We sell drive parts from a catalogue to firms that build automated guided vehicles, and they keep asking for one thing: a servo drive wheel that bolts on complete, with the motor, holding brake, angle sensor and driver built in. Two of these plus some casters should make a vehicle. Plan on 2,000 a year. We're a gear and machine shop with bench assembly by hand. If you need special gear-cutting tools, keep them to three at most.

The wheel is 175 mm in diameter and 60 mm wide, and mustn't build up static. It has to take 8,000 N from the floor with 2,500 N sideways at the same time. I need 30 N m continuous at 1.7 m/s, 70 N m for a few seconds and 237 rpm at the top, from 48 V and 15 A continuous. Lost motion at the wheel should stay under 20 arcmin. With the power off it must hold 50 N m, and people must be able to release it from an outside supply and push the vehicle. Commands come over CAN, but the stop circuit has to work whatever the software does.

Customers' chassis plates have a 110 mm hole and eight M8 bolts on a 126 mm circle, which stick out 8 to 15 mm past the plate's outer face. Everything behind the plate must go in through that hole. Stay within 90 mm outboard of that face and 110 mm behind it, cables included, and under 11 kg. It runs indoors at 0 to 40 °C in dusty halls, so dust-tight to IP6X; no water rating and no fan. A worn tread must be changeable with the drive still on the vehicle and closed.

## Design

**1. What reaches the axle**

Stations are in mm from the chassis face, minus outboard. The floor pushes up 8,000 N at the middle of the tread, station -46. The side load acts 87.5 mm below the axle and tips the wheel with 2,500 x 0.0875 = 219 N m. Peak torque means 70 / 0.0875 = 800 N of pull. The 110 mm hole limits the diameter of everything behind the plate.

**2. A geared motor behind the plate**

A direct-drive motor inside the wheel is the simplest layout. With an air gap of about 120 mm diameter and a 40 mm stack, 30 N m needs 30 / (2π x 0.06² x 0.04) = 33 kPa of shear at the gap, in a winding shut inside the wheel. Its brake would also have to hold the full 50 N m. A geared motor with a 42 mm rotor and a 34 mm stack needs 20 kPa, in a ribbed housing in open air, and its brake is small. I put the gears in the wheel and the motor behind the plate.

The ratio is 16:1. At 10:1 the same laminations need a 54 mm stack. That adds 20 mm and breaks the 110 mm limit.

**3. Two stages whose rings turn with the wheel**

One stage with a 72-tooth ring and a fixed carrier would need a sun of 72/16 = 4.5 teeth, so there are two, all module 1:

- First: sun 18, three planets of 27, ring 72.
- Second: sun 30, three planets of 21, ring 72, with its carrier fixed.

The ratio is (1 + 72/18) x (1 + 72/30) - 1 = 16. At 70 N m, ignoring losses, the rings deliver 17.5 and 52.5 N m. Each second-stage mesh carries 21.88 / 0.015 / 3 = 486 N, so those planets are 13 mm wide and the first ones 10. Planets, second sun and motor shaft are carburised 16MnCr5. Both rings share one broach, and a second broach cuts the first carrier's spline.

Each mesh has 0.06 mm of backlash. With 0.02 mm of needle play, each stage has 0.16 mm, and the first counts for a third at the wheel: (0.16 + 0.05) / 48 = 0.0044 rad, or 15 arcmin.

**4. Main bearings on both sides of the second stage**

Two tapered roller bearings, 63.5 x 92.075 x 13.5, stand back to back. Side by side, their load centres would be about 32 mm apart and the tipping couple would be 6.8 kN. With the second stage between them the spread is 46 mm and the couple 4.8 kN, in the same total length. The outboard bearing then sees at worst 5.5 + 4.8 = 10.3 kN.

The spindle is therefore also the second carrier: one 42CrMo4 forging with three planet windows. A bolted carrier would put a joint in this load path. The legs between the windows have 980 mm² of section. They take 10.3 kN x 30 mm = 309 N m, about 28 MPa in bending, and 10.5 MPa in mean shear.

An M63 x 1 locknut sets the bearings. Its 4 slots against 17 washer tabs give 68 positions a turn, or 0.015 mm steps.

**5. A wheel that comes off alone**

Antistatic polyurethane of 93 Shore A, 10.5 mm thick with a 1 mm crown, is cured on a 6061 rim. The rim centres on the hub's 120 mm barrel and is held by twelve M5 screws from outside. Its 101 mm eye passes over the 99.6 mm gear case, so the gears stay closed. Two M6 threads jack it off.

The hub's collar is 116 mm across. The customers' bolts reach in to 118 mm, so they clear it by 1 mm, and at 15 mm long they stop 1 mm short of the hub's flange.

**6. Motor and rotor**

A bought 76 x 34 mm stator is shrunk into a die-cast A380 housing. The 0.09 mm interference still leaves 0.03 at 100 °C. The eight ribs are cored clear of the seat, which stays round and closed.

At about 0.13 N m per ampere, 17 A in the phases gives 2.21 N m. The wheel needs 30/16 = 1.88, or 2.0 with each gear stage at about 97%. A 30 mm stack would carry only 15 A and give 1.95, or 29 N m at the wheel. The longer one has fewer turns of thicker wire, which keeps its speed and lets it carry 15 x 34/30 = 17 A; the driver is rated for the same. Peak is 4.9 N m at 37.5 A against 4.4, or 4.7 with the gear losses. The rotor runs in 6003 and 6001 bearings and carries no floor load.

**7. Holding, stopping and sensing**

The spring-applied brake sits on the motor shaft: 3.6 x 16 = 58 N m at the wheel. In the planned circuits, an outside supply can release it through its own diode and switch. Enable alone holds on the gate drivers and one of two series switches for the brake coil, so opening it stops the bridge and drops the brake whatever the controller does. A sensor reads a magnet on the shaft's tail.

**8. Heat, dust and cables**

The driver board is 80 mm across and sits in the finned rear cover. Its six MOSFETs press on the cover through a thermal pad. Lip seals close hub and motor shaft, five O-rings close the static joints, and a grommet seals the two 9 mm cables. Behind it, three teeth bite 0.7 mm into the jackets to keep a tug off the solder; the pull they hold is to be tested. Neither cable crosses a moving joint.

**Making**

- Spindle and hub: forged, turned and milled or broached; tracks and teeth induction hardened; bearing seats ground.
- First ring and first carrier: turned, drilled and broached.
- End cap, rim and bearing plate: turned and drilled; the plate's lead slot is milled.
- Tread: cured round the primed rim in a ring mould.
- Planets, second sun and motor shaft: turned, hobbed, carburised, ground.
- Housing, rear cover and cable block: die cast, because ribs, fins and cable rooms would be slow to mill at 2,000 a year.
- Small pieces: locknut, thrust rings, balance rings and magnet holder turned; tab washer and carrier cheek laser cut; grommet moulded.
- Driver and encoder boards: etched, then fitted with their parts and soldered.
- Bought: stator, magnets, brake, bearings, pins, needle cages, seals, connectors and screws.

**Assembly and service**

1. Press the inboard cone on the spindle; slide the second planets into their windows and press in the pins.
2. Lower the hub over them; fit outboard cone, tab washer and nut; set the bearings and bend up one tab.
3. Screw on the motor housing while a straight driver still reaches the screws.
4. Lead the rotor in between centres, one through the open gearbox, then fit the bearing plate.
5. Insert the first stage with its mesh in view; fit ring, grease and cap.
6. Fit brake, magnet and encoder board.
7. Connect the motor leads to the open cover, then turn it as it is lowered so they wind round the brake.
8. Screw on the wheel.

The cables are soldered in, so replacing one means opening the cover.

**Check against the brief**

- Wheel 175 x 60 mm: met.
- Chassis fit: met for a hole of full size; the spindle's pilot is 109.97 mm and centres in it, and the largest piece behind that is 108 mm.
- Length: met; 80.5 mm outboard, and about 102 behind over the cables' arch.
- Mass under 11 kg: met by estimate, 9.9 kg.
- 8,000 N with 2,500 N: open. The spindle isn't shown to hold: its neck, about 6 mm thick between the motor's seat and the flange, takes 8,000 x 0.038 + 219 = 523 N m. The stress there and at the windows' corners must be worked out before release, and bearing life from the maker's rating, then tested. The tread is the weak spot. At 85 Shore A with a 2.4 mm crown I would expect it to suit about 400 kg in steady running, or 3,900 N, so it has 93 Shore A and a 1 mm crown, which cost some grip and quiet. What these carry in steady running has still to be found by running under both loads; the model has no tread proved for it, so this need stays open. The tread's pressure and its heating at 1.7 m/s have to be calculated first; if they are too high, its compound or thickness must change.
- 30 N m continuous at 1.7 m/s: to be tested. By calculation the motor gives 17 x 0.13 x 16 x 0.94 = 33 N m at the wheel. The output is 583 W of 720 W taken in. The gears take it to 583 / 0.94 = 620 W, which leaves 100 W for the losses of motor, driver and brake coil. There is no fan, so the heat of motor and driver at 17 A and the 15 A from the battery have to be tested.
- 70 N m: to be tested; the controller ends it after 10 s.
- 237 rpm: to be tested; the motor turns at 3,792 rpm.
- Lost motion under 20 arcmin: 15 by calculation; to be tested with real cutting errors.
- Holding 50 N m: 58 at the brake's rated torque, which leaves 13% for spread and wear. The maker has still to confirm a least torque of 50 / 16 = 3.13 N m.
- Outside release, CAN and stop independent of software: planned; to be tested. The controller, gate drivers, voltage converters, CAN parts, brake switches, 62 V cut-off and angle sensor's chip aren't in the model yet and must be added to the boards.
- IP6X and 0 to 40 °C: to be tested.
- Antistatic tread: to be tested.
- Tread change with the drive closed: met.
- Special gear tools: met, two broaches; one module 1 hob cuts every external gear.
- Braking energy goes back to the battery, as there is no brake resistor. If the battery is cut off, the planned cut-off is to stop the drive at 62 V.

design.py (build123d, millimetres) builds the pieces and their assembly, and ends with product, the parts list, where each made piece names the folder of its shop programs. Its other words: bodies: what moves as one, the first standing still; joins: how the copies of a body hold; joints: a tree, each at 0 in the pose drawn; couples: gears, screws, belts and cables; cables: drawn only; order: each copy with the way it comes from, and how far; show: about six seconds of the product at work; stands: false if it is held, hung or bolted down; mounted: what a wall, door or bench holds; planet: wheels on a carrier; part_of: the larger machine; in_place: wound, tied or threaded where it sits; carries: the load of its use; yearly: how many are made in a year; spec: the ratings, loads, sizes and flows of such a product; drives: what moves each axis. Part 1 of 2:

FILE: design.py
"""Geared 48 V servo drive wheel, 175 x 60, 16:1, with brake, encoder and driver."""
from dataclasses import dataclass
from math import acos, asin, ceil, cos, degrees, hypot, pi, radians, sin, tan

from build123d import *


def polar(r, angle):
    return r * cos(radians(angle)), r * sin(radians(angle))


def bolt_circle(d, count, start=0):
    return [polar(d / 2, start + k * 360 / count) for k in range(count)]


PITCH = {2.5: 0.45, 3: 0.5, 4: 0.7, 5: 0.8, 6: 1, 8: 1.25}
TAP_DRILL = {2.5: 2.05, 3: 2.5, 4: 3.3, 5: 4.2, 6: 5, 8: 6.8}
DRILL_POINT, REAM_STOCK = 140, 0.2


@dataclass
class Holes:
    """Like holes that enter a face at height z and run along way (1 or -1)."""
    name: str
    spots: list
    z: float
    way: int
    d: float
    depth: float
    kind: str = "drill"  # drill, flat, tap or ream
    through: bool = False
    counterbore: tuple = ()  # diameter, depth
    chamfer: float = 0

    @property
    def drill_d(self):
        return TAP_DRILL[self.d] if self.kind == "tap" else round(self.d - REAM_STOCK, 1) if self.kind == "ream" else self.d

    @property
    def drill_depth(self):
        if self.through:
            return self.depth
        return self.depth + (2 * PITCH[self.d] if self.kind == "tap" else 0.7 if self.kind == "ream" else 0)

    @property
    def point(self):
        return 0 if self.kind == "flat" else self.drill_d / 2 / tan(radians(DRILL_POINT / 2))


# Pieces on the axle have it as their z axis: 0 is the chassis face of the flange, +z runs to the rear cover
# and +x to the cable block. A profile is a closed list of (diameter, z) or (diameter, z, chamfer).
CLOCK = 33  # cable block above the horizontal
PRESS, HEAVY_PRESS, SLIP, PILOT_PLAY, LEAD_IN = 0.02, 0.04, 0.03, 0.07, 0.5
CORD, GLAND_DEPTH, GLAND_W = 1.5, 1.15, 2  # O-rings and their grooves

# Wheel
WHEEL_D, WHEEL_W, WHEEL_IN = 175, 60, -16
WHEEL_OUT, WHEEL_MID = WHEEL_IN - WHEEL_W, WHEEL_IN - WHEEL_W / 2
CROWN, SHOULDER_R, SIDE_BEVEL = 1, 2, 1
RIM_D, RIM_MOUTH_D, RIM_EYE_D, RIM_WEB = 154, 142.5, 101, 6.5
RIM_CIRCLE, RIM_START, RIM_HEAD_DEPTH = 132, 25, 5.5
RIM_SPOTS = bolt_circle(RIM_CIRCLE, 12, RIM_START)
JACK_SPOTS = bolt_circle(RIM_CIRCLE, 2, RIM_START + 15)

# Two planetary stages whose rings turn with the wheel
MODULE, PRESSURE_ANGLE, BACKLASH = 1, 20, 0.03
RING_TEETH, SUN1_TEETH, PLANET1_TEETH, SUN2_TEETH, PLANET2_TEETH = 72, 18, 27, 30, 21
RATIO = (1 + RING_TEETH / SUN1_TEETH) * (1 + RING_TEETH / SUN2_TEETH) - 1
PLANET1_RATIO = (1 + RING_TEETH / SUN2_TEETH) * RING_TEETH / PLANET1_TEETH  # turns on its pin for one of the wheel
RING_BORE = 70.4
PLANET_ANGLES = (0, 120, 240)
ORBIT1, ORBIT2 = MODULE * (SUN1_TEETH + PLANET1_TEETH) / 2, MODULE * (SUN2_TEETH + PLANET2_TEETH) / 2
PIN1_SPOTS, PIN2_SPOTS = ([polar(r, a) for a in PLANET_ANGLES] for r in (ORBIT1, ORBIT2))
PLANET1_W, PLANET2_W, WASHER_T, FLOAT = 10, 13, 0.5, 0.1
PIN1_D, PIN1_L, PIN2_D, PIN2_L, PIN2_SET = 6, 17.8, 8.01, 32, 7  # the second pin at the middle of 8 m6
NEEDLE_D, NEEDLE_PLAY = 1.5, 0.02  # on the diameter; each planet's bore is ground to suit its pin
PLANET1_BORE, PLANET2_BORE = (pin + 2 * NEEDLE_D + NEEDLE_PLAY for pin in (PIN1_D, PIN2_D))

# Tapered roller bearings LL510749 / LL510710, back to back about the second stage
CONE_D, CUP_D, BEARING_W, CONE_W, CUP_W = 63.5, 92.075, 13.5, 12.7, 9.5
RACE_SMALL_D, RACE_LARGE_D, CUP_SHOULDER_D, CAGE_ROOM = 82.5, 87.5, 85, 0.6
SHOULDER_Z = -17
INNER_SEAT = SHOULDER_Z - BEARING_W
OUTER_SEAT = INNER_SEAT - PLANET2_W - 1
OUTER_CONE_Z = OUTER_SEAT - BEARING_W

# Locknut and tab washer; 17 tabs and 4 slots set the bearings in steps of 0.015
TAB_T, TAB_BORE, TAB_RING_D, TAB_TIP_D, TABS, TAB_W, TAB_BEND_R = 0.91, 63.2, 72, 83, 17, 5.5, 0.9
KEY_TAB_W, KEY_TAB_R, KEYWAY_W, KEYWAY_R, KEYWAY_ANGLES = 6.1, 29.5, 6.35, 29.3, (60, 180, 300)
NUT_Z, NUT_W, NUT_D, NUT_THREAD, NUT_PITCH = OUTER_CONE_Z - TAB_T, 4, 78, 63, 1
SPARE_THREAD = 0.6  # the nut stands further out by the bearings' plus tolerance and their growth in the press fits
NUT_SLOT_W, NUT_SLOT_DEPTH, NUT_SLOT_R, NUT_SLOTS = 7, 2.5, 1.7, 4

# Carriers: the second is the spindle itself, with three windows between its bearings
PLANET2_Z = INNER_SEAT - WASHER_T - FLOAT - PLANET2_W
WINDOW_Z, WINDOW_W, WINDOW_R, WINDOW_FLOOR = PLANET2_Z - FLOAT - WASHER_T, 27, 3.3, 9.5
NEST_D, NEST_Z, SUN_ROOM_D, PIN_ROOM_D, SPINDLE_END = 56, -57, 33.5, 8.3, NUT_Z - NUT_W - SPARE_THREAD
NEST_CHAMFER = 1  # clears the first planets' washers when the carrier lies on its thrust ring
THRUST_D, THRUST_BORE, THRUST_T = 55.7, 48, 1.5
CARRIER1_D, CARRIER1_T = 55, 5
CARRIER1_Z = NEST_Z - THRUST_T - 2 * FLOAT - CARRIER1_T
SPLINE_D, SPLINE_BORE, SUN2_BORE = 30, 28.2, 20.6
SUN2_L = PLANET2_Z + PLANET2_W - CARRIER1_Z
PLANET1_Z = CARRIER1_Z - WASHER_T - FLOAT - PLANET1_W
PIN1_Z = CARRIER1_Z + CARRIER1_T - PIN1_L
CHEEK_T, CHEEK_BORE = 1.52, 30

# Spindle. Chassis face: 8 x M8 on PCD 126, which bolts may enter by 8 to 15; pilot 110 h7
FLANGE_D, FLANGE_T, CHASSIS_CIRCLE, PILOT_D, PILOT_H = 139, 9, 126, 110, 3
MOTOR_SPOTS = bolt_circle(98, 8)
MOTOR_PILOT_D, MOTOR_FLOOR = 84, -6
HUB_SEAL, LIP_ROOM_D = (95, 110, 6), 102  # bore, outside and width; the hub's recess round the end of its track

# Hub, first ring and cap
HUB_D = 142
HUB_FLANGE_Z, HUB_BARREL_D, HUB_END, COLLAR_D, COLLAR_Z = -30, 120, -60, 116, -10  # the collar turns inside the chassis bolts
RING_D, RING_FLANGE_D, RING_FLANGE_Z, RING_END, RING_TEETH_Z = 99.6, 119, -65, -74.5, -64.2
RING_SPIGOT_D, RING_SPIGOT_Z, RING_GLAND_Z = 92, -55, -57.8
RING_SPOTS = bolt_circle(109, 8)
CAP_END, CAP_CIRCLE, CAP_HEAD_DEPTH, CAP_FLOOR, CAP_ORING = -80.5, 86, 4, -78.2, 76
CAP_SPOTS, CAP_DOWEL_SPOTS = bolt_circle(CAP_CIRCLE, 12, RIM_START), bolt_circle(CAP_CIRCLE, 6, RIM_START + 15)

# Motor housing
FOOT_D, FOOT_Z, HOUSING_END = 108, 8, 61
RIBS, RIB_D, RIB_DRAFT = 8, 104.4, 0.85
VALLEY_R, FLUTE_W, FLUTE_DEPTH, FLANK_ANGLE = 41.7, 6.6, 1.2, 28
# The ribs are cored from both ends, clear of the stator's seat: outline, start, end and draft
FOOT_CORE = [(42.9, -9), (50.2, -3.2), (50.2, 3.2), (42.9, 9)], PILOT_H - 1, 41, 1.5
REAR_CORE = [(40.3, -10), (44.7, -6.8), (44.7, 6.8), (40.3, 10)], HOUSING_END + 1, 46, 2.5
LABEL_Z, LABEL_L, LABEL_EDGES, LABEL_T, LABEL_CORNER = 15.5, 40, (-15, 11.5), 0.15, 1.5
SPRING_WASHER_T = 1.6  # DIN 7980

# Motor: 12 slots, 10 poles
STATOR_D, STATOR_BORE, STACK, STACK_Z, SLOTS, END_TURN = 76, 43, 34, 3.5, 12, 5.5
YOKE_D, TOOTH_W, COIL_W, COIL_R = 67, 5.5, 12, (24, 32.5)
POLES, ROTOR_CORE_D, MAGNET_D, SLEEVE_D, ROTOR_BORE, END_RING_W = 10, 36, 41.5, 42, 16, 2.5
FRONT_BEARING, REAR_BEARING = (17, 22.8, 35, 10), (12, 17.1, 28, 8)  # 6003 and 6001: bore, inner ring, outside, width
FRONT_BEARING_Z, REAR_BEARING_Z = STACK_Z - END_RING_W - FRONT_BEARING[3], STACK_Z + STACK + END_RING_W + 0.5
SHAFT_SEAL, NOSE_Z, NOSE_BORE, BOSS_TOP = (22, 32, 5), -16, 29, 0.5
SUN1_Z, SUN1_W, NECK_D = -75, 11.2, 15
WAVE_Z, WAVE_T = REAR_BEARING_Z + REAR_BEARING[3], 0.7

# Bearing plate, brake and encoder
PLATE_PILOT_D, PLATE_D, PLATE_Z, PLATE_FACE = 76.5, 101.2, 45, 65
SPIGOT_D, SPIGOT_END, COVER_GLAND_Z, PLATE_GLAND_Z, MOTOR_GLAND_Z = 85, 70, 67.3, 57.5, -1.5
LEAD_SLOT_R, LEAD_SLOT_W, LEAD_SLOT_ANGLES, LEAD_R = 31.8, 6, (270, 302), 33
BRAKE_D, BRAKE_BORE, BRAKE_Z, BRAKE_L, BRAKE_GRIP, BRAKE_SPOTS = 62, 26, 50.5, 17, 11, bolt_circle(55, 3, 80)
WELL_FLOOR, BRAKE_END = BRAKE_Z + 1.5, BRAKE_Z + BRAKE_L
BRAKE_SEAT_D, BRAKE_HUB_Z, BRAKE_HUB_L = 10, 50, 10
KEY_W, KEY_L, KEY_DEPTH = 3, 8, 1.8  # DIN 6885
KEY_Z, HOLDER_Z = BRAKE_HUB_Z + BRAKE_HUB_L / 2, BRAKE_HUB_Z + BRAKE_HUB_L
TAIL_D, TAIL_L, HOLDER_D, HOLDER_L, TARGET_D, TARGET_T = 5, 2.4, 14, 4.8, 6, 1.5  # the brass holds the magnet off the steel shaft; about 48 mT at the sensor
ENCODER_SIZE, ENCODER_CORNER, ENCODER_T, ENCODER_SPOTS = (20, 42), 3, 1, [(0, -17), (0, 17)]
ENCODER_BACK = BRAKE_END + WASHER_T + ENCODER_T

# Rear cover
COVER_Z, COVER_END, COVER_D, COVER_END_D = 61.2, 86, 105.6, 104
FIN_T, FIN_H, FIN_DRAFT = 1.2, 5, 3
INNER_FINS, INNER_FIN_R, OUTER_FINS, OUTER_FIN_R = 24, (10, 27.1), 48, (28.4, 43.8)
POCKET_R, POCKET_DEPTH, POCKET_DRAFT, SPOKE_W, LAND_W = (45.4, 50.4), 16, 2.4, 1.6, 9
COVER_CIRCLE, COVER_HEAD_DEPTH = 95.4, 6
COVER_SPOTS, PLATE_SPOTS = bolt_circle(COVER_CIRCLE, 4, 22.5), bolt_circle(COVER_CIRCLE, 4, 67.5)
BOSS_D, BOSS_SPOTS = 5, [(x, y) for x in (-14.75, 14.75) for y in (-23, 23)]
PAD_X, PAD_W = 14.5, 33
SKIRT_BORE, COVER_FLOOR, PAD_RELIEF = 101.8, 79, 1.8
CABLE_SLOT_X, CABLE_SLOT_W, CABLE_SLOT_R = (29, 39.4), 18, 3

# Cable block, from the cover's end face
BLOCK_X, BLOCK_W, BLOCK_H, BLOCK_EAVE, BLOCK_RIDGE_W, BLOCK_DRAFT = (18, 44.8), 32.4, 12.5, 9.3, 15.4, 2
BLOCK_HIP_X, BLOCK_NOSE_H = 38, 6.5
BLOCK_SPOTS, BLOCK_GRIP = [(x, y) for x in (24, 35.5) for y in (-12.8, 12.8)], 6.5
CABLE_D, CABLE_Y, CABLE_H = 9, 4.7, 5.3
GROMMET_X, GROMMET_W, GROMMET_H, GROMMET_BORE, GROMMET_SQUEEZE = (19.3, 23.8), 20.8, 10.8, 8.4, 0.3
BEAD_W, BEAD_H, BEAD_SEAT = (GROMMET_W - CABLE_SLOT_W) / 2, 2, 1.6  # the grommet's bead round the cable slot
CLAMP_W, CLAMP_PITCH, CLAMP_TOOTH_T, BITE = 18.8, 1.8, 1.2, 0.7  # behind the grommet, two teeth of the block and one of the cover grip the jackets
CLAMP_TEETH = [GROMMET_X[1] + CLAMP_TOOTH_T / 2 + k * CLAMP_PITCH for k in range(3)]
JACKET_END = CLAMP_TEETH[2] + 1

# Driver board: parts toward the motor, MOSFETs toward the cover
DRIVER_D, DRIVER_T, DRIVER_Z, BOARD_HOLE = 80, 1.6, 75, 2.7
DRIVER_BACK = DRIVER_Z + DRIVER_T
BRIDGE_X, BRIDGE_Y, FET_SIZE = (-31, -24, -17), (-4.8, 4.8), (5, 6, 1)
HEAT_PAD_SIZE = (21, 17, 0.8)
PHASE_X, PHASE_Y, TERMINAL_D, TERMINAL_H = (-33.5, -25, -16.5), -11, 7, 3.3
LUG_D, LUG_T, LUG_L, BARREL_D, PHASE_LEAD_D = 6, 0.8, 11, 3.7, 2.4
POWER_PADS, POWER_HOLE = [(36, 7.4), (36, 1.8)], 2.4
SIGNAL_PADS = [(x, y) for x in (34, 36.5) for y in (-2.8, -5.2, -7.6)]
THERMISTOR_SOCKET, BRAKE_SOCKET, SENSOR_SOCKET, ENCODER_SOCKET = (-2, 28), (0, -28.2), (12, 15), (5, 0)
GH_SIZE, SH_SIZE, PICO_SIZE, PLUG_STAND = (4, 5.8, 4.2), (4.2, 7, 2.9), (4.2, 4.3, 3.4), 2  # JST and Molex sockets: deep, wide, high


def tip_d(teeth):
    return MODULE * (teeth + 2)


def rib_d(z):
    return RIB_D - 2 * (z - FOOT_Z) * tan(radians(RIB_DRAFT))


def gland(d, z, way):
    """An O-ring groove about z in a spigot of diameter d, for a profile that runs along way."""
    a, b, root = z - way * GLAND_W / 2, z + way * GLAND_W / 2, d - 2 * GLAND_DEPTH
    return [(d, a), (root, a), (root, b), (d, b)]


def sleeve(bore, d, length, edge=0.0):
    return [(bore, 0, edge), (d, 0, edge), (d, length, edge), (bore, length, edge)]


RIM = [(RIM_EYE_D, WHEEL_OUT, LEAD_IN), (RIM_D, WHEEL_OUT), (RIM_D, WHEEL_IN), (RIM_MOUTH_D, WHEEL_IN, 0.3), (RIM_MOUTH_D, HUB_FLANGE_Z),
       (HUB_BARREL_D, HUB_FLANGE_Z, 1), (HUB_BARREL_D, WHEEL_OUT + RIM_WEB), (RIM_EYE_D, WHEEL_OUT + RIM_WEB)]
RIM_HOLES = [Holes("rim screws", RIM_SPOTS, WHEEL_OUT, 1, 5.5, HUB_FLANGE_Z - WHEEL_OUT, through=True, counterbore=(9.5, RIM_HEAD_DEPTH)),
             Holes("jacking threads", JACK_SPOTS, WHEEL_OUT, 1, 6, 12, "tap", True),
             Holes("jacking clearance", JACK_SPOTS, HUB_FLANGE_Z, -1, 6.6, HUB_FLANGE_Z - WHEEL_OUT - 12)]

CUP_BORE, WHEEL_PILOT_D = CUP_D - 0.055, HUB_BARREL_D - 0.07
HUB = [(CUP_BORE, HUB_END, 1), (WHEEL_PILOT_D, HUB_END, 1), (WHEEL_PILOT_D, HUB_FLANGE_Z), (HUB_D, HUB_FLANGE_Z, 1), (HUB_D, WHEEL_IN, LEAD_IN),
       (COLLAR_D, WHEEL_IN), (COLLAR_D, COLLAR_Z, LEAD_IN), (HUB_SEAL[1], COLLAR_Z, LEAD_IN), (HUB_SEAL[1], COLLAR_Z - HUB_SEAL[2]),
       (LIP_ROOM_D, COLLAR_Z - HUB_SEAL[2]), (LIP_ROOM_D, SHOULDER_Z - 1), (CUP_BORE, SHOULDER_Z - 1, 1),
       (CUP_BORE, INNER_SEAT), (CUP_SHOULDER_D, INNER_SEAT), (CUP_SHOULDER_D, INNER_SEAT - CAGE_ROOM),
       (RING_BORE, INNER_SEAT - CAGE_ROOM, LEAD_IN), (RING_BORE, OUTER_SEAT + CAGE_ROOM, LEAD_IN), (CUP_SHOULDER_D, OUTER_SEAT + CAGE_ROOM),
       (CUP_SHOULDER_D, OUTER_SEAT), (CUP_BORE, OUTER_SEAT)]
HUB_HOLES = [Holes("rim screws", RIM_SPOTS, WHEEL_IN, -1, 5, WHEEL_IN - HUB_FLANGE_Z, "tap", True),
             Holes("ring screws", RING_SPOTS, HUB_END, 1, 4, 8.5, "tap")]

FIRST_RING = [(RING_BORE, RING_END, 0.3), (RING_D, RING_END, 0.3), (RING_D, RING_FLANGE_Z), (RING_FLANGE_D, RING_FLANGE_Z, LEAD_IN),
              (RING_FLANGE_D, HUB_END, LEAD_IN), (RING_SPIGOT_D, HUB_END), *gland(RING_SPIGOT_D, RING_GLAND_Z, 1), (RING_SPIGOT_D, RING_SPIGOT_Z, LEAD_IN),
              (87, RING_SPIGOT_Z, 0.3), (87, NUT_Z - 0.7), (NUT_D + 2, NUT_Z - 0.7), (NUT_D + 2, RING_TEETH_Z), (RING_BORE, RING_TEETH_Z, 0.3)]
FIRST_RING_HOLES = [Holes("ring screws", RING_SPOTS, RING_FLANGE_Z, 1, 4.5, HUB_END - RING_FLANGE_Z, through=True),
                    Holes("cap screws", CAP_SPOTS, RING_END, 1, 4, 7.2, "tap"),
                    Holes("cap dowels", CAP_DOWEL_SPOTS, RING_END, 1, 4 - PRESS, 6, "ream")]

CAP_GLAND_D = CAP_ORING + 2 * CORD
END_CAP = [(0, CAP_END), (RING_D, CAP_END, 2.2), (RING_D, RING_END, 0.3), (CAP_GLAND_D, RING_END), (CAP_GLAND_D, RING_END - GLAND_DEPTH),
           (NEST_D, RING_END - GLAND_DEPTH, LEAD_IN), (NEST_D, CAP_FLOOR), (0, CAP_FLOOR)]
END_CAP_HOLES = [Holes("cap screws", CAP_SPOTS, CAP_END, 1, 4.5, RING_END - CAP_END, through=True, counterbore=(7.5, CAP_HEAD_DEPTH)),
                 Holes("cap dowels", CAP_DOWEL_SPOTS, CAP_END, 1, 4.2, RING_END - CAP_END, through=True)]  # the cap carries no torque, and slips over all six

CONE_SEAT_D, JOURNAL_D, RELIEF_D, RELIEF_W, RELIEF_Z = CONE_D + HEAVY_PRESS, CONE_D - 0.02, 61.6, 2, NEST_Z - 0.5
TRACK_END = SHOULDER_Z + 0.5  # the seal's track runs under its whole width
SPINDLE = [(NEST_D, SPINDLE_END, NEST_CHAMFER), (NUT_THREAD, SPINDLE_END, 0.7), (NUT_THREAD, RELIEF_Z), (RELIEF_D, RELIEF_Z), (RELIEF_D, RELIEF_Z + RELIEF_W),
           (NUT_THREAD, RELIEF_Z + RELIEF_W), (JOURNAL_D, RELIEF_Z + RELIEF_W + 0.7), (JOURNAL_D, INNER_SEAT - 1), (CONE_SEAT_D, INNER_SEAT),
           (CONE_SEAT_D, SHOULDER_Z), (76, SHOULDER_Z), (76, TRACK_END), (HUB_SEAL[0], TRACK_END, LEAD_IN), (HUB_SEAL[0], -FLANGE_T),
           (FLANGE_D, -FLANGE_T, LEAD_IN), (FLANGE_D, 0, 0.8), (PILOT_D - SLIP, 0), (PILOT_D - SLIP, PILOT_H, LEAD_IN), (MOTOR_PILOT_D, PILOT_H, 1),
           (MOTOR_PILOT_D, MOTOR_FLOOR - 0.5), (44, MOTOR_FLOOR - 0.5, 1), (44, -12), (39, -12, LEAD_IN), (39, NOSE_Z - 1), (24, NOSE_Z - 1, 1),
           (24, INNER_SEAT, LEAD_IN), (SUN_ROOM_D, INNER_SEAT), (SUN_ROOM_D, NEST_Z, LEAD_IN), (NEST_D, NEST_Z)]
SPINDLE_HOLES = [Holes("chassis bolts", bolt_circle(CHASSIS_CIRCLE, 8), 0, -1, 8, FLANGE_T, "tap", True, chamfer=0.4),
                 Holes("motor screws", MOTOR_SPOTS, PILOT_H, -1, 5, 7.2, "tap"),
                 Holes("planet pins", PIN2_SPOTS, NEST_Z, 1, PIN2_D - PRESS, INNER_SEAT + PIN2_SET - NEST_Z, "ream"),
                 Holes("planet pins' way in", PIN2_SPOTS, NEST_Z, 1, PIN2_D + 0.01, WINDOW_Z - NEST_Z, "ream", True)]

LOCKNUT = sleeve(NUT_THREAD, NUT_D, NUT_W, 0.3)
FIRST_CARRIER = sleeve(SPLINE_BORE, CARRIER1_D, CARRIER1_T, 0.3)
FIRST_CARRIER_HOLES = [Holes("planet pins", PIN1_SPOTS, CARRIER1_T, -1, PIN1_D - PRESS, CARRIER1_T, "ream", True)]
CHEEK_HOLES = [Holes("planet pins", PIN1_SPOTS, CHEEK_T, -1, PIN1_D - PRESS, CHEEK_T, "ream", True)]
THRUST_RING = [(THRUST_BORE, 0), (THRUST_D, 0), (THRUST_D, THRUST_T, 0.3), (THRUST_BORE, THRUST_T, 0.3)]
FIRST_PLANET = sleeve(PLANET1_BORE, tip_d(PLANET1_TEETH), PLANET1_W, 0.3)
SECOND_PLANET = sleeve(PLANET2_BORE, tip_d(PLANET2_TEETH), PLANET2_W, 0.3)
SECOND_SUN = [(SUN2_BORE, 0, LEAD_IN), (SPLINE_D + HEAVY_PRESS, 0, 0.3), (SPLINE_D + HEAVY_PRESS, CARRIER1_T), (tip_d(SUN2_TEETH), CARRIER1_T),
              (tip_d(SUN2_TEETH), SUN2_L, LEAD_IN), (SUN2_BORE, SUN2_L, LEAD_IN)]

FRONT_SEAT_D, REAR_SEAT_D = FRONT_BEARING[0] + 0.01, REAR_BEARING[0] + 0.01  # k6
ROTOR_SEAT_D, SHAFT_END = ROTOR_BORE + HEAVY_PRESS, HOLDER_Z + TAIL_L
MOTOR_SHAFT = [(0, SUN1_Z), (tip_d(SUN1_TEETH), SUN1_Z, LEAD_IN), (tip_d(SUN1_TEETH), SUN1_Z + SUN1_W), (NECK_D, SUN1_Z + SUN1_W + 5), (NECK_D, NOSE_Z - 8),
               (SHAFT_SEAL[0], NOSE_Z), (SHAFT_SEAL[0], FRONT_BEARING_Z), (FRONT_SEAT_D, FRONT_BEARING_Z), (FRONT_SEAT_D, STACK_Z - END_RING_W - 1),
               (ROTOR_SEAT_D, STACK_Z - END_RING_W), (ROTOR_SEAT_D, REAR_BEARING_Z, 0.3), (REAR_SEAT_D, REAR_BEARING_Z), (REAR_SEAT_D, BRAKE_HUB_Z, 0.3),
               (BRAKE_SEAT_D - SLIP, BRAKE_HUB_Z), (BRAKE_SEAT_D - SLIP, HOLDER_Z, 0.3), (TAIL_D - SLIP, HOLDER_Z), (TAIL_D - SLIP, SHAFT_END, 0.3), (0, SHAFT_END)]
BALANCE_RING = [(ROTOR_SEAT_D + SLIP, 0, 0.3), (MAGNET_D, 0, 0.3), (MAGNET_D, 2, 0.3), (21, 2), (21, END_RING_W), (ROTOR_SEAT_D + SLIP, END_RING_W, 0.3)]
MAGNET_HOLDER = [(TAIL_D, 0, LEAD_IN), (HOLDER_D, 0, 0.3), (HOLDER_D, HOLDER_L, 0.3), (TARGET_D + 0.05, HOLDER_L, 0.3), (TARGET_D + 0.05, HOLDER_L - TARGET_T),
                 (TAIL_D, HOLDER_L - TARGET_T)]

STATOR_SEAT_D = STATOR_D - 0.09  # a shrink fit that keeps 0.03 at 100 C
HOUSING_WELL = [(72, STACK_Z), (71, MOTOR_FLOOR + 3, 1), (43, MOTOR_FLOOR + 3, 1), (42.4, BOSS_TOP)]
HOUSING_NOSE = [(37, NOSE_Z), (37.4, -11.5), (41.5, -11.5, 0.8), (42, MOTOR_FLOOR, 1)]
MOTOR_HOUSING = [(SHAFT_SEAL[1], NOSE_Z, LEAD_IN), *HOUSING_NOSE, (MOTOR_PILOT_D - PILOT_PLAY, MOTOR_FLOOR, 0.8),
                 *gland(MOTOR_PILOT_D - PILOT_PLAY, MOTOR_GLAND_Z, 1), (MOTOR_PILOT_D - PILOT_PLAY, PILOT_H),
                 (FOOT_D, PILOT_H), (FOOT_D, FOOT_Z), (RIB_D, FOOT_Z), (rib_d(HOUSING_END), HOUSING_END),
                 (PLATE_PILOT_D, HOUSING_END, 0.8), (PLATE_PILOT_D, STACK_Z + STACK + 2), (STATOR_SEAT_D, STACK_Z + STACK + 1), (STATOR_SEAT_D, STACK_Z),
                 *HOUSING_WELL, (FRONT_BEARING[2], BOSS_TOP, LEAD_IN), (FRONT_BEARING[2], FRONT_BEARING_Z), (NOSE_BORE, FRONT_BEARING_Z),
                 (NOSE_BORE, NOSE_Z + SHAFT_SEAL[2]), (SHAFT_SEAL[1], NOSE_Z + SHAFT_SEAL[2])]
MOTOR_HOUSING_HOLES = [Holes("motor screws", MOTOR_SPOTS, PILOT_H, 1, 5.5, FOOT_Z - PILOT_H, through=True),
                       Holes("plate and cover screws", COVER_SPOTS + PLATE_SPOTS, HOUSING_END, -1, 3, 7.2, "tap")]

BEARING_PLATE = [(REAR_BEARING[2], REAR_BEARING_Z, LEAD_IN), (36, REAR_BEARING_Z, LEAD_IN), (36, PLATE_Z), (PLATE_PILOT_D - PILOT_PLAY, PLATE_Z, 0.8),
                 *gland(PLATE_PILOT_D - PILOT_PLAY, PLATE_GLAND_Z, 1), (PLATE_PILOT_D - PILOT_PLAY, HOUSING_END),
                 (PLATE_D, HOUSING_END), (PLATE_D, PLATE_FACE), (SPIGOT_D - 0.05, PLATE_FACE),
                 *gland(SPIGOT_D - 0.05, COVER_GLAND_Z, 1), (SPIGOT_D - 0.05, SPIGOT_END, LEAD_IN), (79, SPIGOT_END, 0.3), (79, PLATE_FACE),
                 (70, PLATE_FACE, 1), (70, WELL_FLOOR), (BRAKE_D + 0.1, WELL_FLOOR, LEAD_IN), (BRAKE_D + 0.1, BRAKE_Z),
                 (22, BRAKE_Z), (22, WAVE_Z + WAVE_T), (REAR_BEARING[2], WAVE_Z + WAVE_T)]
BEARING_PLATE_HOLES = [Holes("plate and cover screws", COVER_SPOTS + PLATE_SPOTS, HOUSING_END, 1, 3.4, PLATE_FACE - HOUSING_END, through=True),
                       Holes("brake screws", BRAKE_SPOTS, PLATE_Z, 1, 3, BRAKE_Z - PLATE_Z, "tap", True)]

COVER_CROWN = [(COVER_END_D, COVER_END, 0.4), (0, COVER_END), (0, COVER_FLOOR), (82.6, COVER_FLOOR, 1)]
REAR_COVER = [(SKIRT_BORE, COVER_Z, 0.3), (COVER_D, COVER_Z), *COVER_CROWN, (83.4, SPIGOT_END + 1), (SPIGOT_D, SPIGOT_END + 1),
              (SPIGOT_D, PLATE_FACE, 0.8), (SKIRT_BORE, PLATE_FACE)]
REAR_COVER_HOLES = [Holes("cover screws", COVER_SPOTS, COVER_END, -1, 3.4, COVER_END - PLATE_FACE, through=True, counterbore=(6, COVER_HEAD_DEPTH)),
                    Holes("boss holes", BOSS_SPOTS, COVER_END, -1, 2.5, 2.4),
                    Holes("block screws", BLOCK_SPOTS, COVER_END, -1, 2.5, 4.3, "tap"),
                    Holes("room for the plate screws", PLATE_SPOTS, PLATE_FACE, 1, 6, 3.5, "flat"),
                    Holes("board screws", BOSS_SPOTS, DRIVER_BACK, 1, 2.5, 4.2, "tap")]
CABLE_BLOCK_HOLES = [Holes("block screws", BLOCK_SPOTS, BLOCK_H, -1, 2.9, BLOCK_H, through=True, counterbore=(4.7, BLOCK_H - BLOCK_GRIP))]

ON_BASE = (Align.CENTER, Align.CENTER, Align.MIN)


def corners(profile):
    """The (radius, z) corners of a profile, with its chamfers."""
    plain, points = [(p[0] / 2, p[1]) for p in profile], []
    for k, (r, z) in enumerate(plain):
        size = profile[k][2] if len(profile[k]) > 2 else 0
        if not size:
            points.append((r, z))
            continue
        for to_r, to_z in (plain[k - 1], plain[(k + 1) % len(plain)]):
            share = size / hypot(to_r - r, to_z - z)
            points.append((r + (to_r - r) * share, z + (to_z - z) * share))
    return points


def half_section(profile):
    with BuildSketch(Plane.XZ) as outline:
        Polygon(*corners(profile), align=None)
    return outline.sketch


def cut_holes(patterns):
    """Cuts hole patterns into the part that is being built."""
    for h in patterns:
        rows = [(h.d, 0), (h.d, h.depth)]
        if h.counterbore:
            rows = [(h.counterbore[0], 0), h.counterbore, (h.d, h.counterbore[1]), (h.d, h.depth)]
        if h.chamfer:
            rows[:1] = [(h.d + 2 * h.chamfer, 0), (h.d, h.chamfer)]
        if h.drill_depth > h.depth:
            rows += [(h.drill_d, h.depth), (h.drill_d, h.drill_depth)]
        rows = [(0, 0), *rows, (0, h.drill_depth + (0 if h.through else h.point))]
        cutter = revolve(half_section([(d, h.z + h.way * depth) for d, depth in rows]), Axis.Z, mode=Mode.PRIVATE)
        with Locations(*h.spots):
            add(cutter, mode=Mode.SUBTRACT)


def turned(profile, holes=()):
    with BuildPart() as piece:
        revolve(half_section(profile), Axis.Z)
        cut_holes(holes)
    return piece.part


def gear_outline(teeth, root_d, outer_d, thinning):
    """Involute teeth between two diameters, the first on +x."""
    pressure = radians(PRESSURE_ANGLE)
    base, root, tip = MODULE * teeth / 2 * cos(pressure), root_d / 2, outer_d / 2

    def half_angle(r):
        roll = acos(min(base / r, 1))
        return degrees((pi / 2 - thinning / MODULE) / teeth + tan(pressure) - pressure - tan(roll) + roll)

    foot = max(base, root)
    radii = (foot, (foot + tip) / 2, tip)
    step, edges = 360 / teeth, []
    for middle in (k * step for k in range(teeth)):
        for side in (-1, 1):
            edges.append(Edge.make_three_point_arc(*[polar(r, middle + side * half_angle(r)) for r in radii]))
            if foot > root:
                edges.append(Edge.make_line(*[polar(r, middle + side * half_angle(foot)) for r in (root, foot)]))
        edges.append(Edge.make_three_point_arc(*[polar(tip, middle + side * half_angle(tip)) for side in (-1, 0, 1)]))
        edges.append(Edge.make_three_point_arc(*[polar(root, middle + a) for a in (half_angle(foot), step / 2, step - half_angle(foot))]))
    return Face(Wire(edges))


def tooth_gaps(teeth, z=0):
    """What the hob takes from a blank."""
    gear = gear_outline(teeth, MODULE * (teeth - 2.5), tip_d(teeth) + 0.1, BACKLASH)
    return Pos(0, 0, z) * Face(Wire.make_circle(tip_d(teeth) / 2 + 1), [gear.outer_wire()])


def ring_broach(z=0):
    return Pos(0, 0, z) * gear_outline(RING_TEETH, RING_BORE - 0.2, MODULE * (RING_TEETH + 2.5), -BACKLASH)


def spline_broach():
    return gear_outline(SUN2_TEETH, SPLINE_BORE - 0.2, SPLINE_D, 0)


def sector(radii, angle, margins, corner):
    """A pocket in the cover's end face, standing off the radial lines at 0 and at angle by the two margins."""
    with BuildSketch(Plane.XY.offset(COVER_END)) as pocket:
        with BuildLine():
            arcs = []
            for r in radii:
                first, last = degrees(asin(margins[0] / r)), angle - degrees(asin(margins[1] / r))
                arcs.append(CenterArc((0, 0), r, first, last - first))
            for end in (0, 1):
                Line(arcs[0] @ end, arcs[1] @ end)
        make_face()
        fillet(pocket.vertices(), corner)
    return pocket.sketch


def drafted(sketch, depth, draft):
    """A prism that narrows by draft as it runs from a level sketch, upward or (depth negative) downward."""
    face = sketch.face()
    face = face if face.normal_at().Z * depth > 0 else -face
    return Solid.extrude_taper(face, (0, 0, depth), draft)


def arch(span, width, height, corner):
    """A drafted, round-shouldered room over both cables."""
    with BuildPart() as room:
        with BuildSketch() as floor:
            with Locations((sum(span) / 2, 0)):
                Rectangle(span[1] - span[0], width)
        add(drafted(floor.sketch, height, 3))
        fillet(room.edges().filter_by(Axis.X).group_by(Axis.Z)[-1], corner)
    return room.part


def clamp_tooth(x, width, root, tip):
    """A drafted bar across both cables."""
    with BuildSketch(Plane.XY.offset(root)) as plan:
        with Locations((x, 0)):
            Rectangle(CLAMP_TOOTH_T, width)
    return drafted(plan.sketch, tip - root, 5)


def flank_x(y):
    """The flank of a valley between two ribs, at the motor's foot."""
    return VALLEY_R + FLUTE_DEPTH + (abs(y) - FLUTE_W / 2) * tan(radians(FLANK_ANGLE))


ALONG_VALLEY = (-sin(radians(RIB_DRAFT)), 0, cos(radians(RIB_DRAFT)))


# Made pieces

def make_tread():
    with BuildPart() as tread:
        with BuildSketch(Plane.XZ) as outline:
            with BuildLine():
                inboard, outboard = ((WHEEL_D / 2 - CROWN, z) for z in (WHEEL_IN - SIDE_BEVEL, WHEEL_OUT + SIDE_BEVEL))
                ThreePointArc(inboard, (WHEEL_D / 2, WHEEL_MID), outboard)
                Polyline(outboard, (RIM_D / 2, WHEEL_OUT), (RIM_D / 2, WHEEL_IN), inboard)
            make_face()
            fillet(outline.vertices().group_by(Axis.X)[-1], SHOULDER_R)
        revolve(axis=Axis.Z)
    return tread.part


def make_rim():
    return turned(RIM, RIM_HOLES)


def make_hub():
    with BuildPart() as hub:
        revolve(half_section(HUB), Axis.Z)
        extrude(ring_broach(OUTER_SEAT), INNER_SEAT - OUTER_SEAT, dir=(0, 0, 1), mode=Mode.SUBTRACT)
        cut_holes(HUB_HOLES)
    return hub.part


def make_first_ring():
    with BuildPart() as ring:
        revolve(half_section(FIRST_RING), Axis.Z)
        extrude(ring_broach(RING_END), RING_TEETH_Z - RING_END, dir=(0, 0, 1), mode=Mode.SUBTRACT)
        cut_holes(FIRST_RING_HOLES)
    return ring.part


def make_end_cap():
    return turned(END_CAP, END_CAP_HOLES)


def make_spindle():
    with BuildPart() as spindle:
        revolve(half_section(SPINDLE), Axis.Z)
        with BuildSketch(Plane.YZ.offset(WINDOW_FLOOR), mode=Mode.PRIVATE) as window:
            with Locations((0, (WINDOW_Z + INNER_SEAT) / 2)):
                RectangleRounded(WINDOW_W, INNER_SEAT - WINDOW_Z, WINDOW_R)
        planet_room = extrude(window.sketch, CONE_D / 2, mode=Mode.PRIVATE)
        with PolarLocations(0, len(PLANET_ANGLES)):
            add(planet_room, mode=Mode.SUBTRACT)
        for angle in KEYWAY_ANGLES:  # for the tab washer, between the pins
            with BuildSketch(Plane.YZ.rotated((0, 0, angle)).offset(KEYWAY_R)):
                with Locations((0, SPINDLE_END)):
                    SlotCenterToCenter(2 * (OUTER_CONE_Z - SPINDLE_END), KEYWAY_W, rotation=90)
            extrude(amount=CONE_D / 2 - KEYWAY_R, mode=Mode.SUBTRACT)
        with Locations(*[(x, y, SPINDLE_END) for x, y in PIN2_SPOTS]):  # the pins pass the nest's wall
            Cylinder(PIN_ROOM_D / 2, NEST_Z - SPINDLE_END, align=ON_BASE, mode=Mode.SUBTRACT)
        cut_holes(SPINDLE_HOLES)
    return spindle.part


def make_locknut():
    with BuildPart() as nut:
        revolve(half_section(LOCKNUT), Axis.Z)
        with BuildSketch():
            with PolarLocations(NUT_D / 2, NUT_SLOTS):
                RectangleRounded(2 * NUT_SLOT_DEPTH, NUT_SLOT_W, NUT_SLOT_R)
        extrude(amount=NUT_W, mode=Mode.SUBTRACT)
    return nut.part


def flat_tab_washer():
    with BuildPart() as washer:
        with BuildSketch():
            Circle(TAB_RING_D / 2)
            with PolarLocations(TAB_RING_D / 2, TABS):
                Rectangle(TAB_TIP_D - TAB_RING_D, TAB_W)
            Circle(TAB_BORE / 2, mode=Mode.SUBTRACT)
            with PolarLocations(NUT_THREAD / 2, len(KEYWAY_ANGLES)):
                Rectangle(NUT_THREAD - 2 * KEY_TAB_R, KEY_TAB_W)
        extrude(amount=TAB_T)
    return washer.part


def make_tab_washer():
    """One tab is bent up into a slot of the nut, once the bearings are set."""
    root, outer = TAB_RING_D / 2 + 0.2, TAB_BEND_R + TAB_T
    leg = TAB_TIP_D / 2 - root - pi / 2 * (TAB_BEND_R + TAB_T / 2)
    with BuildPart() as washer:
        add(flat_tab_washer())
        with Locations((root, 0)):
            Box(TAB_TIP_D, TAB_W + 1, TAB_T, align=(Align.MIN, Align.CENTER, Align.MIN), mode=Mode.SUBTRACT)
        with BuildSketch(Plane.XZ):
            with Locations((root, outer)):
                Circle(outer)
                Circle(TAB_BEND_R, mode=Mode.SUBTRACT)
                Rectangle(outer, outer, align=(Align.MIN, Align.MAX), mode=Mode.INTERSECT)
            with Locations((root + TAB_BEND_R, outer)):
                Rectangle(TAB_T, leg, align=Align.MIN)
        extrude(amount=TAB_W / 2, both=True)
    return washer.part


def make_first_carrier():
    with BuildPart() as carrier:
        revolve(half_section(FIRST_CARRIER), Axis.Z)
        extrude(spline_broach(), CARRIER1_T, dir=(0, 0, 1), mode=Mode.SUBTRACT)
        cut_holes(FIRST_CARRIER_HOLES)
    return carrier.part


def make_carrier_cheek():
    return turned(sleeve(CHEEK_BORE, CARRIER1_D, CHEEK_T), CHEEK_HOLES)


def make_thrust_ring():
    return turned(THRUST_RING)


def hobbed(profile, teeth, width):
    with BuildPart() as gear:
        revolve(half_section(profile), Axis.Z)
        extrude(tooth_gaps(teeth), width, dir=(0, 0, 1), mode=Mode.SUBTRACT)
    return gear.part


def make_first_planet():
    return hobbed(FIRST_PLANET, PLANET1_TEETH, PLANET1_W)


def make_second_planet():
    return hobbed(SECOND_PLANET, PLANET2_TEETH, PLANET2_W)


def make_second_sun():
    return hobbed(SECOND_SUN, SUN2_TEETH, SUN2_L)


def make_motor_shaft():
    with BuildPart() as shaft:
        revolve(half_section(MOTOR_SHAFT), Axis.Z)
        extrude(tooth_gaps(SUN1_TEETH, SUN1_Z), SUN1_W + 5, dir=(0, 0, 1), mode=Mode.SUBTRACT)
        with Locations((BRAKE_SEAT_D / 2 - KEY_DEPTH, 0, KEY_Z)):
            add(make_key(), mode=Mode.SUBTRACT)
    return shaft.part


def make_balance_ring():
    return turned(BALANCE_RING)


def make_magnet_holder():
    return turned(MAGNET_HOLDER)


def rib_cores(outline, start, end, draft):
    with BuildSketch(Plane.XY.offset(start)) as plan:
        Polygon(*outline, align=None)
        fillet(plan.vertices(), 1.5)
    core = drafted(plan.sketch, end - start, draft)
    return [core.rotate(Axis.Z, (k + 0.5) * 360 / RIBS) for k in range(RIBS)]


def make_motor_housing(profile=MOTOR_HOUSING, holes=MOTOR_HOUSING_HOLES):
    cores = rib_cores(*FOOT_CORE) + rib_cores(*REAR_CORE)
    with BuildPart() as housing:
        revolve(half_section(profile), Axis.Z)
        with BuildSketch(Plane.XY.offset(FOOT_Z), mode=Mode.PRIVATE) as valley:
            with BuildLine():
                lip, mouth = FLUTE_W / 2, 19
                ThreePointArc((flank_x(lip), -lip), (VALLEY_R, 0), (flank_x(lip), lip))
                Polyline((flank_x(lip), lip), (flank_x(mouth), mouth), (RIB_D * 0.6, 0), (flank_x(mouth), -mouth), (flank_x(lip), -lip))
            make_face()
        groove = extrude(valley.sketch, HOUSING_END, dir=ALONG_VALLEY, mode=Mode.PRIVATE)
        with PolarLocations(0, RIBS):
            add(groove, mode=Mode.SUBTRACT)
        add(cores, mode=Mode.SUBTRACT)
        cut_holes(holes)
    return housing.part


def make_bearing_plate():
    with BuildPart() as plate:
        revolve(half_section(BEARING_PLATE), Axis.Z)
        with BuildSketch(Plane.XY.offset(PLATE_Z)):
            SlotArc(Edge.make_circle(LEAD_SLOT_R, Plane.XY, *LEAD_SLOT_ANGLES), LEAD_SLOT_W)
        extrude(amount=WELL_FLOOR - PLATE_Z, dir=(0, 0, 1), mode=Mode.SUBTRACT)
        cut_holes(BEARING_PLATE_HOLES)
    return plate.part


def fin_gaps():
    """The room between the cover's fins, less the cable block's pad and the four bosses."""
    with BuildPart() as gaps:
        for count, radii in ((INNER_FINS, INNER_FIN_R), (OUTER_FINS, OUTER_FIN_R)):
            gap = drafted(sector(radii, 360 / count, (FIN_T / 2, FIN_T / 2), 0.5), -FIN_H, FIN_DRAFT)
            with PolarLocations(0, count):
                add(gap)
        with BuildSketch(Plane.XY.offset(COVER_END - FIN_H), mode=Mode.PRIVATE) as pad:
            with Locations((PAD_X, 0)):
                RectangleRounded(COVER_D / 2, PAD_W + 0.5, 1.5, align=(Align.MIN, Align.CENTER))
        add(drafted(pad.sketch, FIN_H + 1, FIN_DRAFT), mode=Mode.SUBTRACT)
        with Locations(*[(x, y, COVER_END - FIN_H) for x, y in BOSS_SPOTS]):
            Cone(BOSS_D / 2 + 0.3, BOSS_D / 2, FIN_H, align=ON_BASE, mode=Mode.SUBTRACT)
    return [gap for gap in gaps.solids() if gap.volume > 20]


def rim_pockets():
    """Sixteen pockets round the cover's rim, between thin spokes and broad lands in turn."""
    pockets = []
    for start, margins in ((0, (SPOKE_W / 2, LAND_W / 2)), (180 / RIBS, (LAND_W / 2, SPOKE_W / 2))):
        pocket = drafted(sector(POCKET_R, 180 / RIBS, margins, 1.3), -POCKET_DEPTH, POCKET_DRAFT)
        pockets += [pocket.rotate(Axis.Z, start + k * 360 / RIBS) for k in range(RIBS)]
    return pockets


def make_rear_cover(profile=REAR_COVER, holes=REAR_COVER_HOLES):
    recesses = fin_gaps() + rim_pockets()
    with BuildPart() as cover:
        revolve(half_section(profile), Axis.Z)
        with Locations(*[(x, y, DRIVER_BACK) for x, y in BOSS_SPOTS]):  # board posts
            Cone(2.8, 3.2, COVER_FLOOR - DRIVER_BACK, align=ON_BASE)
        with BuildSketch(Plane.XY.offset(COVER_FLOOR), mode=Mode.PRIVATE) as pedestal:  # takes the MOSFETs' heat
            with Locations((BRIDGE_X[1], 0)):
                RectangleRounded(HEAT_PAD_SIZE[0] + 2, HEAT_PAD_SIZE[1] + 1, 1)
        add(drafted(pedestal.sketch, DRIVER_BACK + FET_SIZE[2] + HEAT_PAD_SIZE[2] - COVER_FLOOR, 10))
        with BuildSketch(Plane.XY.offset(COVER_FLOOR), mode=Mode.PRIVATE) as relief:  # thins the cable block's pad
            Circle(DRIVER_D / 2)
            with Locations((PAD_X + 2, 0)):
                Rectangle(COVER_D / 2, PAD_W - 2, align=(Align.MIN, Align.CENTER), mode=Mode.INTERSECT)
            fillet(relief.vertices(), 1.5)
        add(drafted(relief.sketch, PAD_RELIEF, 10), mode=Mode.SUBTRACT)
        with Locations(*[(x, y, COVER_FLOOR + 0.4) for x, y in BLOCK_SPOTS]):  # keep the block's screw holes blind
            Cone(1.5, 1.9, PAD_RELIEF, align=ON_BASE)
        with BuildSketch(Plane.XY.offset(COVER_END), mode=Mode.PRIVATE) as slot:
            with Locations((sum(CABLE_SLOT_X) / 2, 0)):
                RectangleRounded(CABLE_SLOT_X[1] - CABLE_SLOT_X[0], CABLE_SLOT_W, CABLE_SLOT_R)
        add(drafted(slot.sketch, COVER_FLOOR + PAD_RELIEF - COVER_END, POCKET_DRAFT), mode=Mode.SUBTRACT)
        with Locations(*[(x, y, PLATE_FACE - 1) for x, y in PLATE_SPOTS]):  # cores in the plain lands
            Cone(2.75, 2, POCKET_DEPTH + 1, align=ON_BASE, mode=Mode.SUBTRACT)
        cut_holes(holes)
        add(recesses, mode=Mode.SUBTRACT)
        add(clamp_tooth(CLAMP_TEETH[1], CABLE_SLOT_W - 1, COVER_END, COVER_END + CABLE_H - CABLE_D / 2 + BITE))
    return cover.part


def bead_plan(height):
    with BuildSketch() as plan:
        with Locations((GROMMET_X[0], 0)):
            Rectangle(CABLE_SLOT_X[1] + BEAD_W - GROMMET_X[0], GROMMET_W, align=(Align.MIN, Align.CENTER))
        fillet(plan.vertices().group_by(Axis.X)[-1], BEAD_W)
    return drafted(plan.sketch, height, 3)


def block_rooms():
    """Cable mouth, clamp, grommet seat, wiring room and bead seat of the cable block."""
    roof = GROMMET_H - 0.8
    with BuildPart() as rooms:
        add(arch((BLOCK_X[0] - 2, GROMMET_X[0] + 2), GROMMET_W - 1.4, roof, 4.3))
        add(arch((GROMMET_X[1] - 2, JACKET_END + 1), CLAMP_W, roof, 4))
        add([clamp_tooth(x, CLAMP_W, roof, CABLE_H + CABLE_D / 2 - BITE) for x in CLAMP_TEETH[::2]], mode=Mode.SUBTRACT)
        add(arch(GROMMET_X, GROMMET_W, GROMMET_H, 5))
        add(arch((JACKET_END, CABLE_SLOT_X[1]), CABLE_SLOT_W, 8.5, 2))
        add(bead_plan(BEAD_SEAT))
    return rooms.part


def block_body():
    """The cable block's outside: a hipped roof on drafted walls."""
    side, ridge = BLOCK_W / 2, BLOCK_RIDGE_W / 2
    with BuildPart() as block:
        with BuildSketch(mode=Mode.PRIVATE) as plan:
            Polygon((BLOCK_X[0], -side), (BLOCK_HIP_X, -side), (BLOCK_X[1], -ridge), (BLOCK_X[1], ridge), (BLOCK_HIP_X, side), (BLOCK_X[0], side), align=None)
        add(drafted(plan.sketch, BLOCK_H + 1, BLOCK_DRAFT))
        with BuildSketch(Plane.YZ):
            Polygon((-side, 0), (side, 0), (side, BLOCK_EAVE), (ridge, BLOCK_H), (-ridge, BLOCK_H), (-side, BLOCK_EAVE), align=None)
        extrude(amount=BLOCK_X[1], mode=Mode.INTERSECT)
        with BuildSketch(Plane.XZ):
            Polygon((BLOCK_X[1], BLOCK_NOSE_H), (BLOCK_X[1], BLOCK_H), (BLOCK_HIP_X - 0.5, BLOCK_H), align=None)
        extrude(amount=side, both=True, mode=Mode.SUBTRACT)
    return block.part


def make_cable_block():
    with BuildPart() as block:
        add(block_body())
        add(block_rooms(), mode=Mode.SUBTRACT)
        cut_holes(CABLE_BLOCK_HOLES)
    return block.part


def make_grommet():
    with BuildPart() as grommet:
        add(bead_plan(BEAD_H))
        Box(2 * CABLE_SLOT_X[1], CABLE_SLOT_W, BEAD_H, align=ON_BASE, mode=Mode.SUBTRACT)
        add(arch(GROMMET_X, GROMMET_W, GROMMET_H + GROMMET_SQUEEZE, 5))
        with BuildSketch(Plane.YZ):
            with Locations((-CABLE_Y, CABLE_H), (CABLE_Y, CABLE_H)):
                Circle(GROMMET_BORE / 2)
        extrude(amount=GROMMET_X[1], mode=Mode.SUBTRACT)
    return grommet.part

def make_driver_board():
    with BuildPart() as board:
        with BuildSketch():
            Circle(DRIVER_D / 2)
            for spots, hole in ((BOSS_SPOTS, BOARD_HOLE), (POWER_PADS, POWER_HOLE)):
                with Locations(*[(x, -y) for x, y in spots]):  # the board lies face down
                    Circle(hole / 2, mode=Mode.SUBTRACT)
        extrude(amount=DRIVER_T)
    return board.part


def make_encoder_board():
    with BuildPart() as board:
        with BuildSketch():
            RectangleRounded(*ENCODER_SIZE, ENCODER_CORNER)
            with Locations(*ENCODER_SPOTS):
                Circle(BOARD_HOLE / 2, mode=Mode.SUBTRACT)
        extrude(amount=ENCODER_T)
    return board.part


# Bought pieces

CAP_HEADS = {2.5: (4.5, 2), 3: (5.5, 2.5), 4: (7, 3), 5: (8.5, 4)}  # ISO 4762: head, key


def make_cap_screw(d, length):
    head, key = CAP_HEADS[d]
    with BuildPart() as screw:
        revolve(half_section([(0, -length), (d, -length, d / 10), (d, 0), (head, 0), (head, d, d / 10), (0, d)]), Axis.Z)
        with BuildSketch(Plane.XY.offset(d)):
            RegularPolygon(key / 2, 6, major_radius=False)
        extrude(amount=-0.55 * d, mode=Mode.SUBTRACT)
    return screw.part


def make_terminal_screw():
    """ISO 7380 M3 x 4."""
    with BuildPart() as screw:
        revolve(half_section([(0, -4), (3, -4, 0.35), (3, 0), (5.7, 0), (5.7, 0.25), (5.2, 0.66), (2.6, 1.65), (0, 1.65)]), Axis.Z)
        with BuildSketch(Plane.XY.offset(1.65)):
            RegularPolygon(1, 6, major_radius=False)
        extrude(amount=-1.1, mode=Mode.SUBTRACT)
    return screw.part


def make_pin(d, length, edge=0.4):
    return turned([(0, 0), (d, 0, edge), (d, length, edge), (0, length)])


def make_washer(bore, d, thickness):
    return turned(sleeve(bore, d, thickness))


def make_needle_cage(pin, length):
    return turned(sleeve(pin, pin + 2 * NEEDLE_D, length, 0.2))


def make_o_ring(bore):
    with BuildPart() as ring:
        Torus((bore + CORD) / 2, CORD / 2)
    return ring.part


def make_lip_seal(bore, seat, width):
    """DIN 3760 A: the hollow side faces z = 0, and the sprung lip bears 1.2 to 1.8 from it."""
    d, back = seat + 0.2, width - 1.2  # press allowance
    return turned([(d - 2.4, 0), (d, 0, 0.4), (d, width, 0.4), (bore + 2, width), (bore + 1.6, 3), (bore, 1.8), (bore, 1.2), (bore + 1.2, 0.5),
                   (bore + 4.5, 0.5), (bore + 4.5, 2.5), (bore + 3.6, 3), (bore + 4, back), (d - 2.4, back)])


def make_bearing_cone():
    """Inner ring with its roller set, standing on its back face."""
    front = BEARING_W - CUP_W
    race = [(RACE_LARGE_D - SLIP - (RACE_LARGE_D - RACE_SMALL_D) * (z - front) / CUP_W, z) for z in (front, CONE_W - 0.7)]
    return turned([(CONE_D, 0, 1), (77, 0, LEAD_IN), (77, 2.8), *race, (72, CONE_W - 1.7), (72, CONE_W), (CONE_D, CONE_W, LEAD_IN)])


def make_bearing_cup():
    return turned([(RACE_SMALL_D, 0), (CUP_D, 0, 1), (CUP_D, CUP_W, 0.3), (RACE_LARGE_D, CUP_W)])


def make_inner_ring(bore, ring, d, width):
    return turned([(bore, 0, 0.3), (ring, 0), (ring, width), (bore, width, 0.3)])


def make_outer_ring(bore, ring, d, width):
    return turned([(ring + 0.1, 0), (d, 0, 0.3), (d, width, 0.3), (ring + 0.1, width)])


def make_stator():
    with BuildPart() as stator:
        with BuildSketch():
            Circle(STATOR_D / 2)
            Circle(YOKE_D / 2, mode=Mode.SUBTRACT)
            Circle(STATOR_BORE / 2 + 1.5)
            with PolarLocations((STATOR_BORE + YOKE_D) / 4, SLOTS):
                Rectangle((YOKE_D - STATOR_BORE) / 2 + 1, TOOTH_W)
            Circle(STATOR_BORE / 2, mode=Mode.SUBTRACT)
            with PolarLocations(STATOR_BORE / 2, SLOTS, 180 / SLOTS):
                Rectangle(5, 2, mode=Mode.SUBTRACT)
        extrude(amount=STACK)
    return stator.part


def make_winding():
    """Twelve tooth coils and the ring that joins them in star."""
    with BuildPart() as winding:
        with BuildSketch(Plane.YZ.offset(COIL_R[0]), mode=Mode.PRIVATE) as turns:
            with Locations((0, STACK / 2)):
                RectangleRounded(COIL_W, STACK + 2 * END_TURN - 1, 4.5)
                Rectangle(TOOTH_W, STACK, mode=Mode.SUBTRACT)
        coil = extrude(turns.sketch, COIL_R[1] - COIL_R[0], mode=Mode.PRIVATE)
        with PolarLocations(0, SLOTS):
            add(coil)
        star_ring = turned(sleeve(2 * LEAD_R - 6, 2 * LEAD_R + 4, 3.5, 0.8))
        with Locations((0, 0, STACK + END_TURN - 3.5)):
            add(star_ring)
    return winding.part


def make_rotor_core():
    with BuildPart() as core:
        revolve(half_section([(ROTOR_BORE, 0, 0.3), (ROTOR_CORE_D, 0), (ROTOR_CORE_D, STACK), (ROTOR_BORE, STACK, 0.3)]), Axis.Z)
        with PolarLocations((ROTOR_BORE + ROTOR_CORE_D) / 4, POLES // 2):
            Cylinder(1.5, STACK, align=ON_BASE, mode=Mode.SUBTRACT)
    return core.part


def make_rotor_magnet():
    with BuildPart() as magnet:
        revolve(half_section(sleeve(ROTOR_CORE_D + 0.05, MAGNET_D - 0.05, STACK)), Axis.Z, 0.85 * 360 / POLES)
    return magnet.part


def make_key():
    with BuildPart() as key:
        with BuildSketch(Plane.YZ):
            SlotOverall(KEY_L, KEY_W, rotation=90)
        extrude(amount=KEY_W)
    return key.part


def make_brake_body():
    """Counter plate, three spacers, armature and coil body of the spring-applied brake."""
    with BuildPart() as brake:
        revolve(half_section(sleeve(BRAKE_BORE, BRAKE_D, 2, 0.3)), Axis.Z)
        revolve(half_section([(BRAKE_BORE, 5), (BRAKE_D, 5), (BRAKE_D, 7.3), (BRAKE_D - 1, 7.5), (BRAKE_D, 7.7), (BRAKE_D, BRAKE_L, LEAD_IN),
                              (BRAKE_BORE, BRAKE_L, LEAD_IN)]), Axis.Z)
        with Locations(*BRAKE_SPOTS):
            Cylinder(2.8, 6, align=ON_BASE)
        cut_holes([Holes("brake screws", BRAKE_SPOTS, BRAKE_L, -1, 3.4, BRAKE_L, through=True, counterbore=(8, BRAKE_L - BRAKE_GRIP)),
                   Holes("encoder screws", ENCODER_SPOTS, BRAKE_L, -1, 2.5, 5.5, "tap")])
    return brake.part


def make_brake_disc():
    """Friction disc on its keyed hub."""
    with BuildPart() as disc:
        revolve(half_section([(BRAKE_SEAT_D, 0, LEAD_IN), (20, 0), (20, 2.6), (47, 2.6), (47, 5.4), (20, 5.4), (20, BRAKE_HUB_L),
                              (BRAKE_SEAT_D, BRAKE_HUB_L, 0.3)]), Axis.Z)
        with Locations((BRAKE_SEAT_D / 2, 0)):
            Box(2.8, KEY_W, BRAKE_HUB_L, align=ON_BASE, mode=Mode.SUBTRACT)
    return disc.part
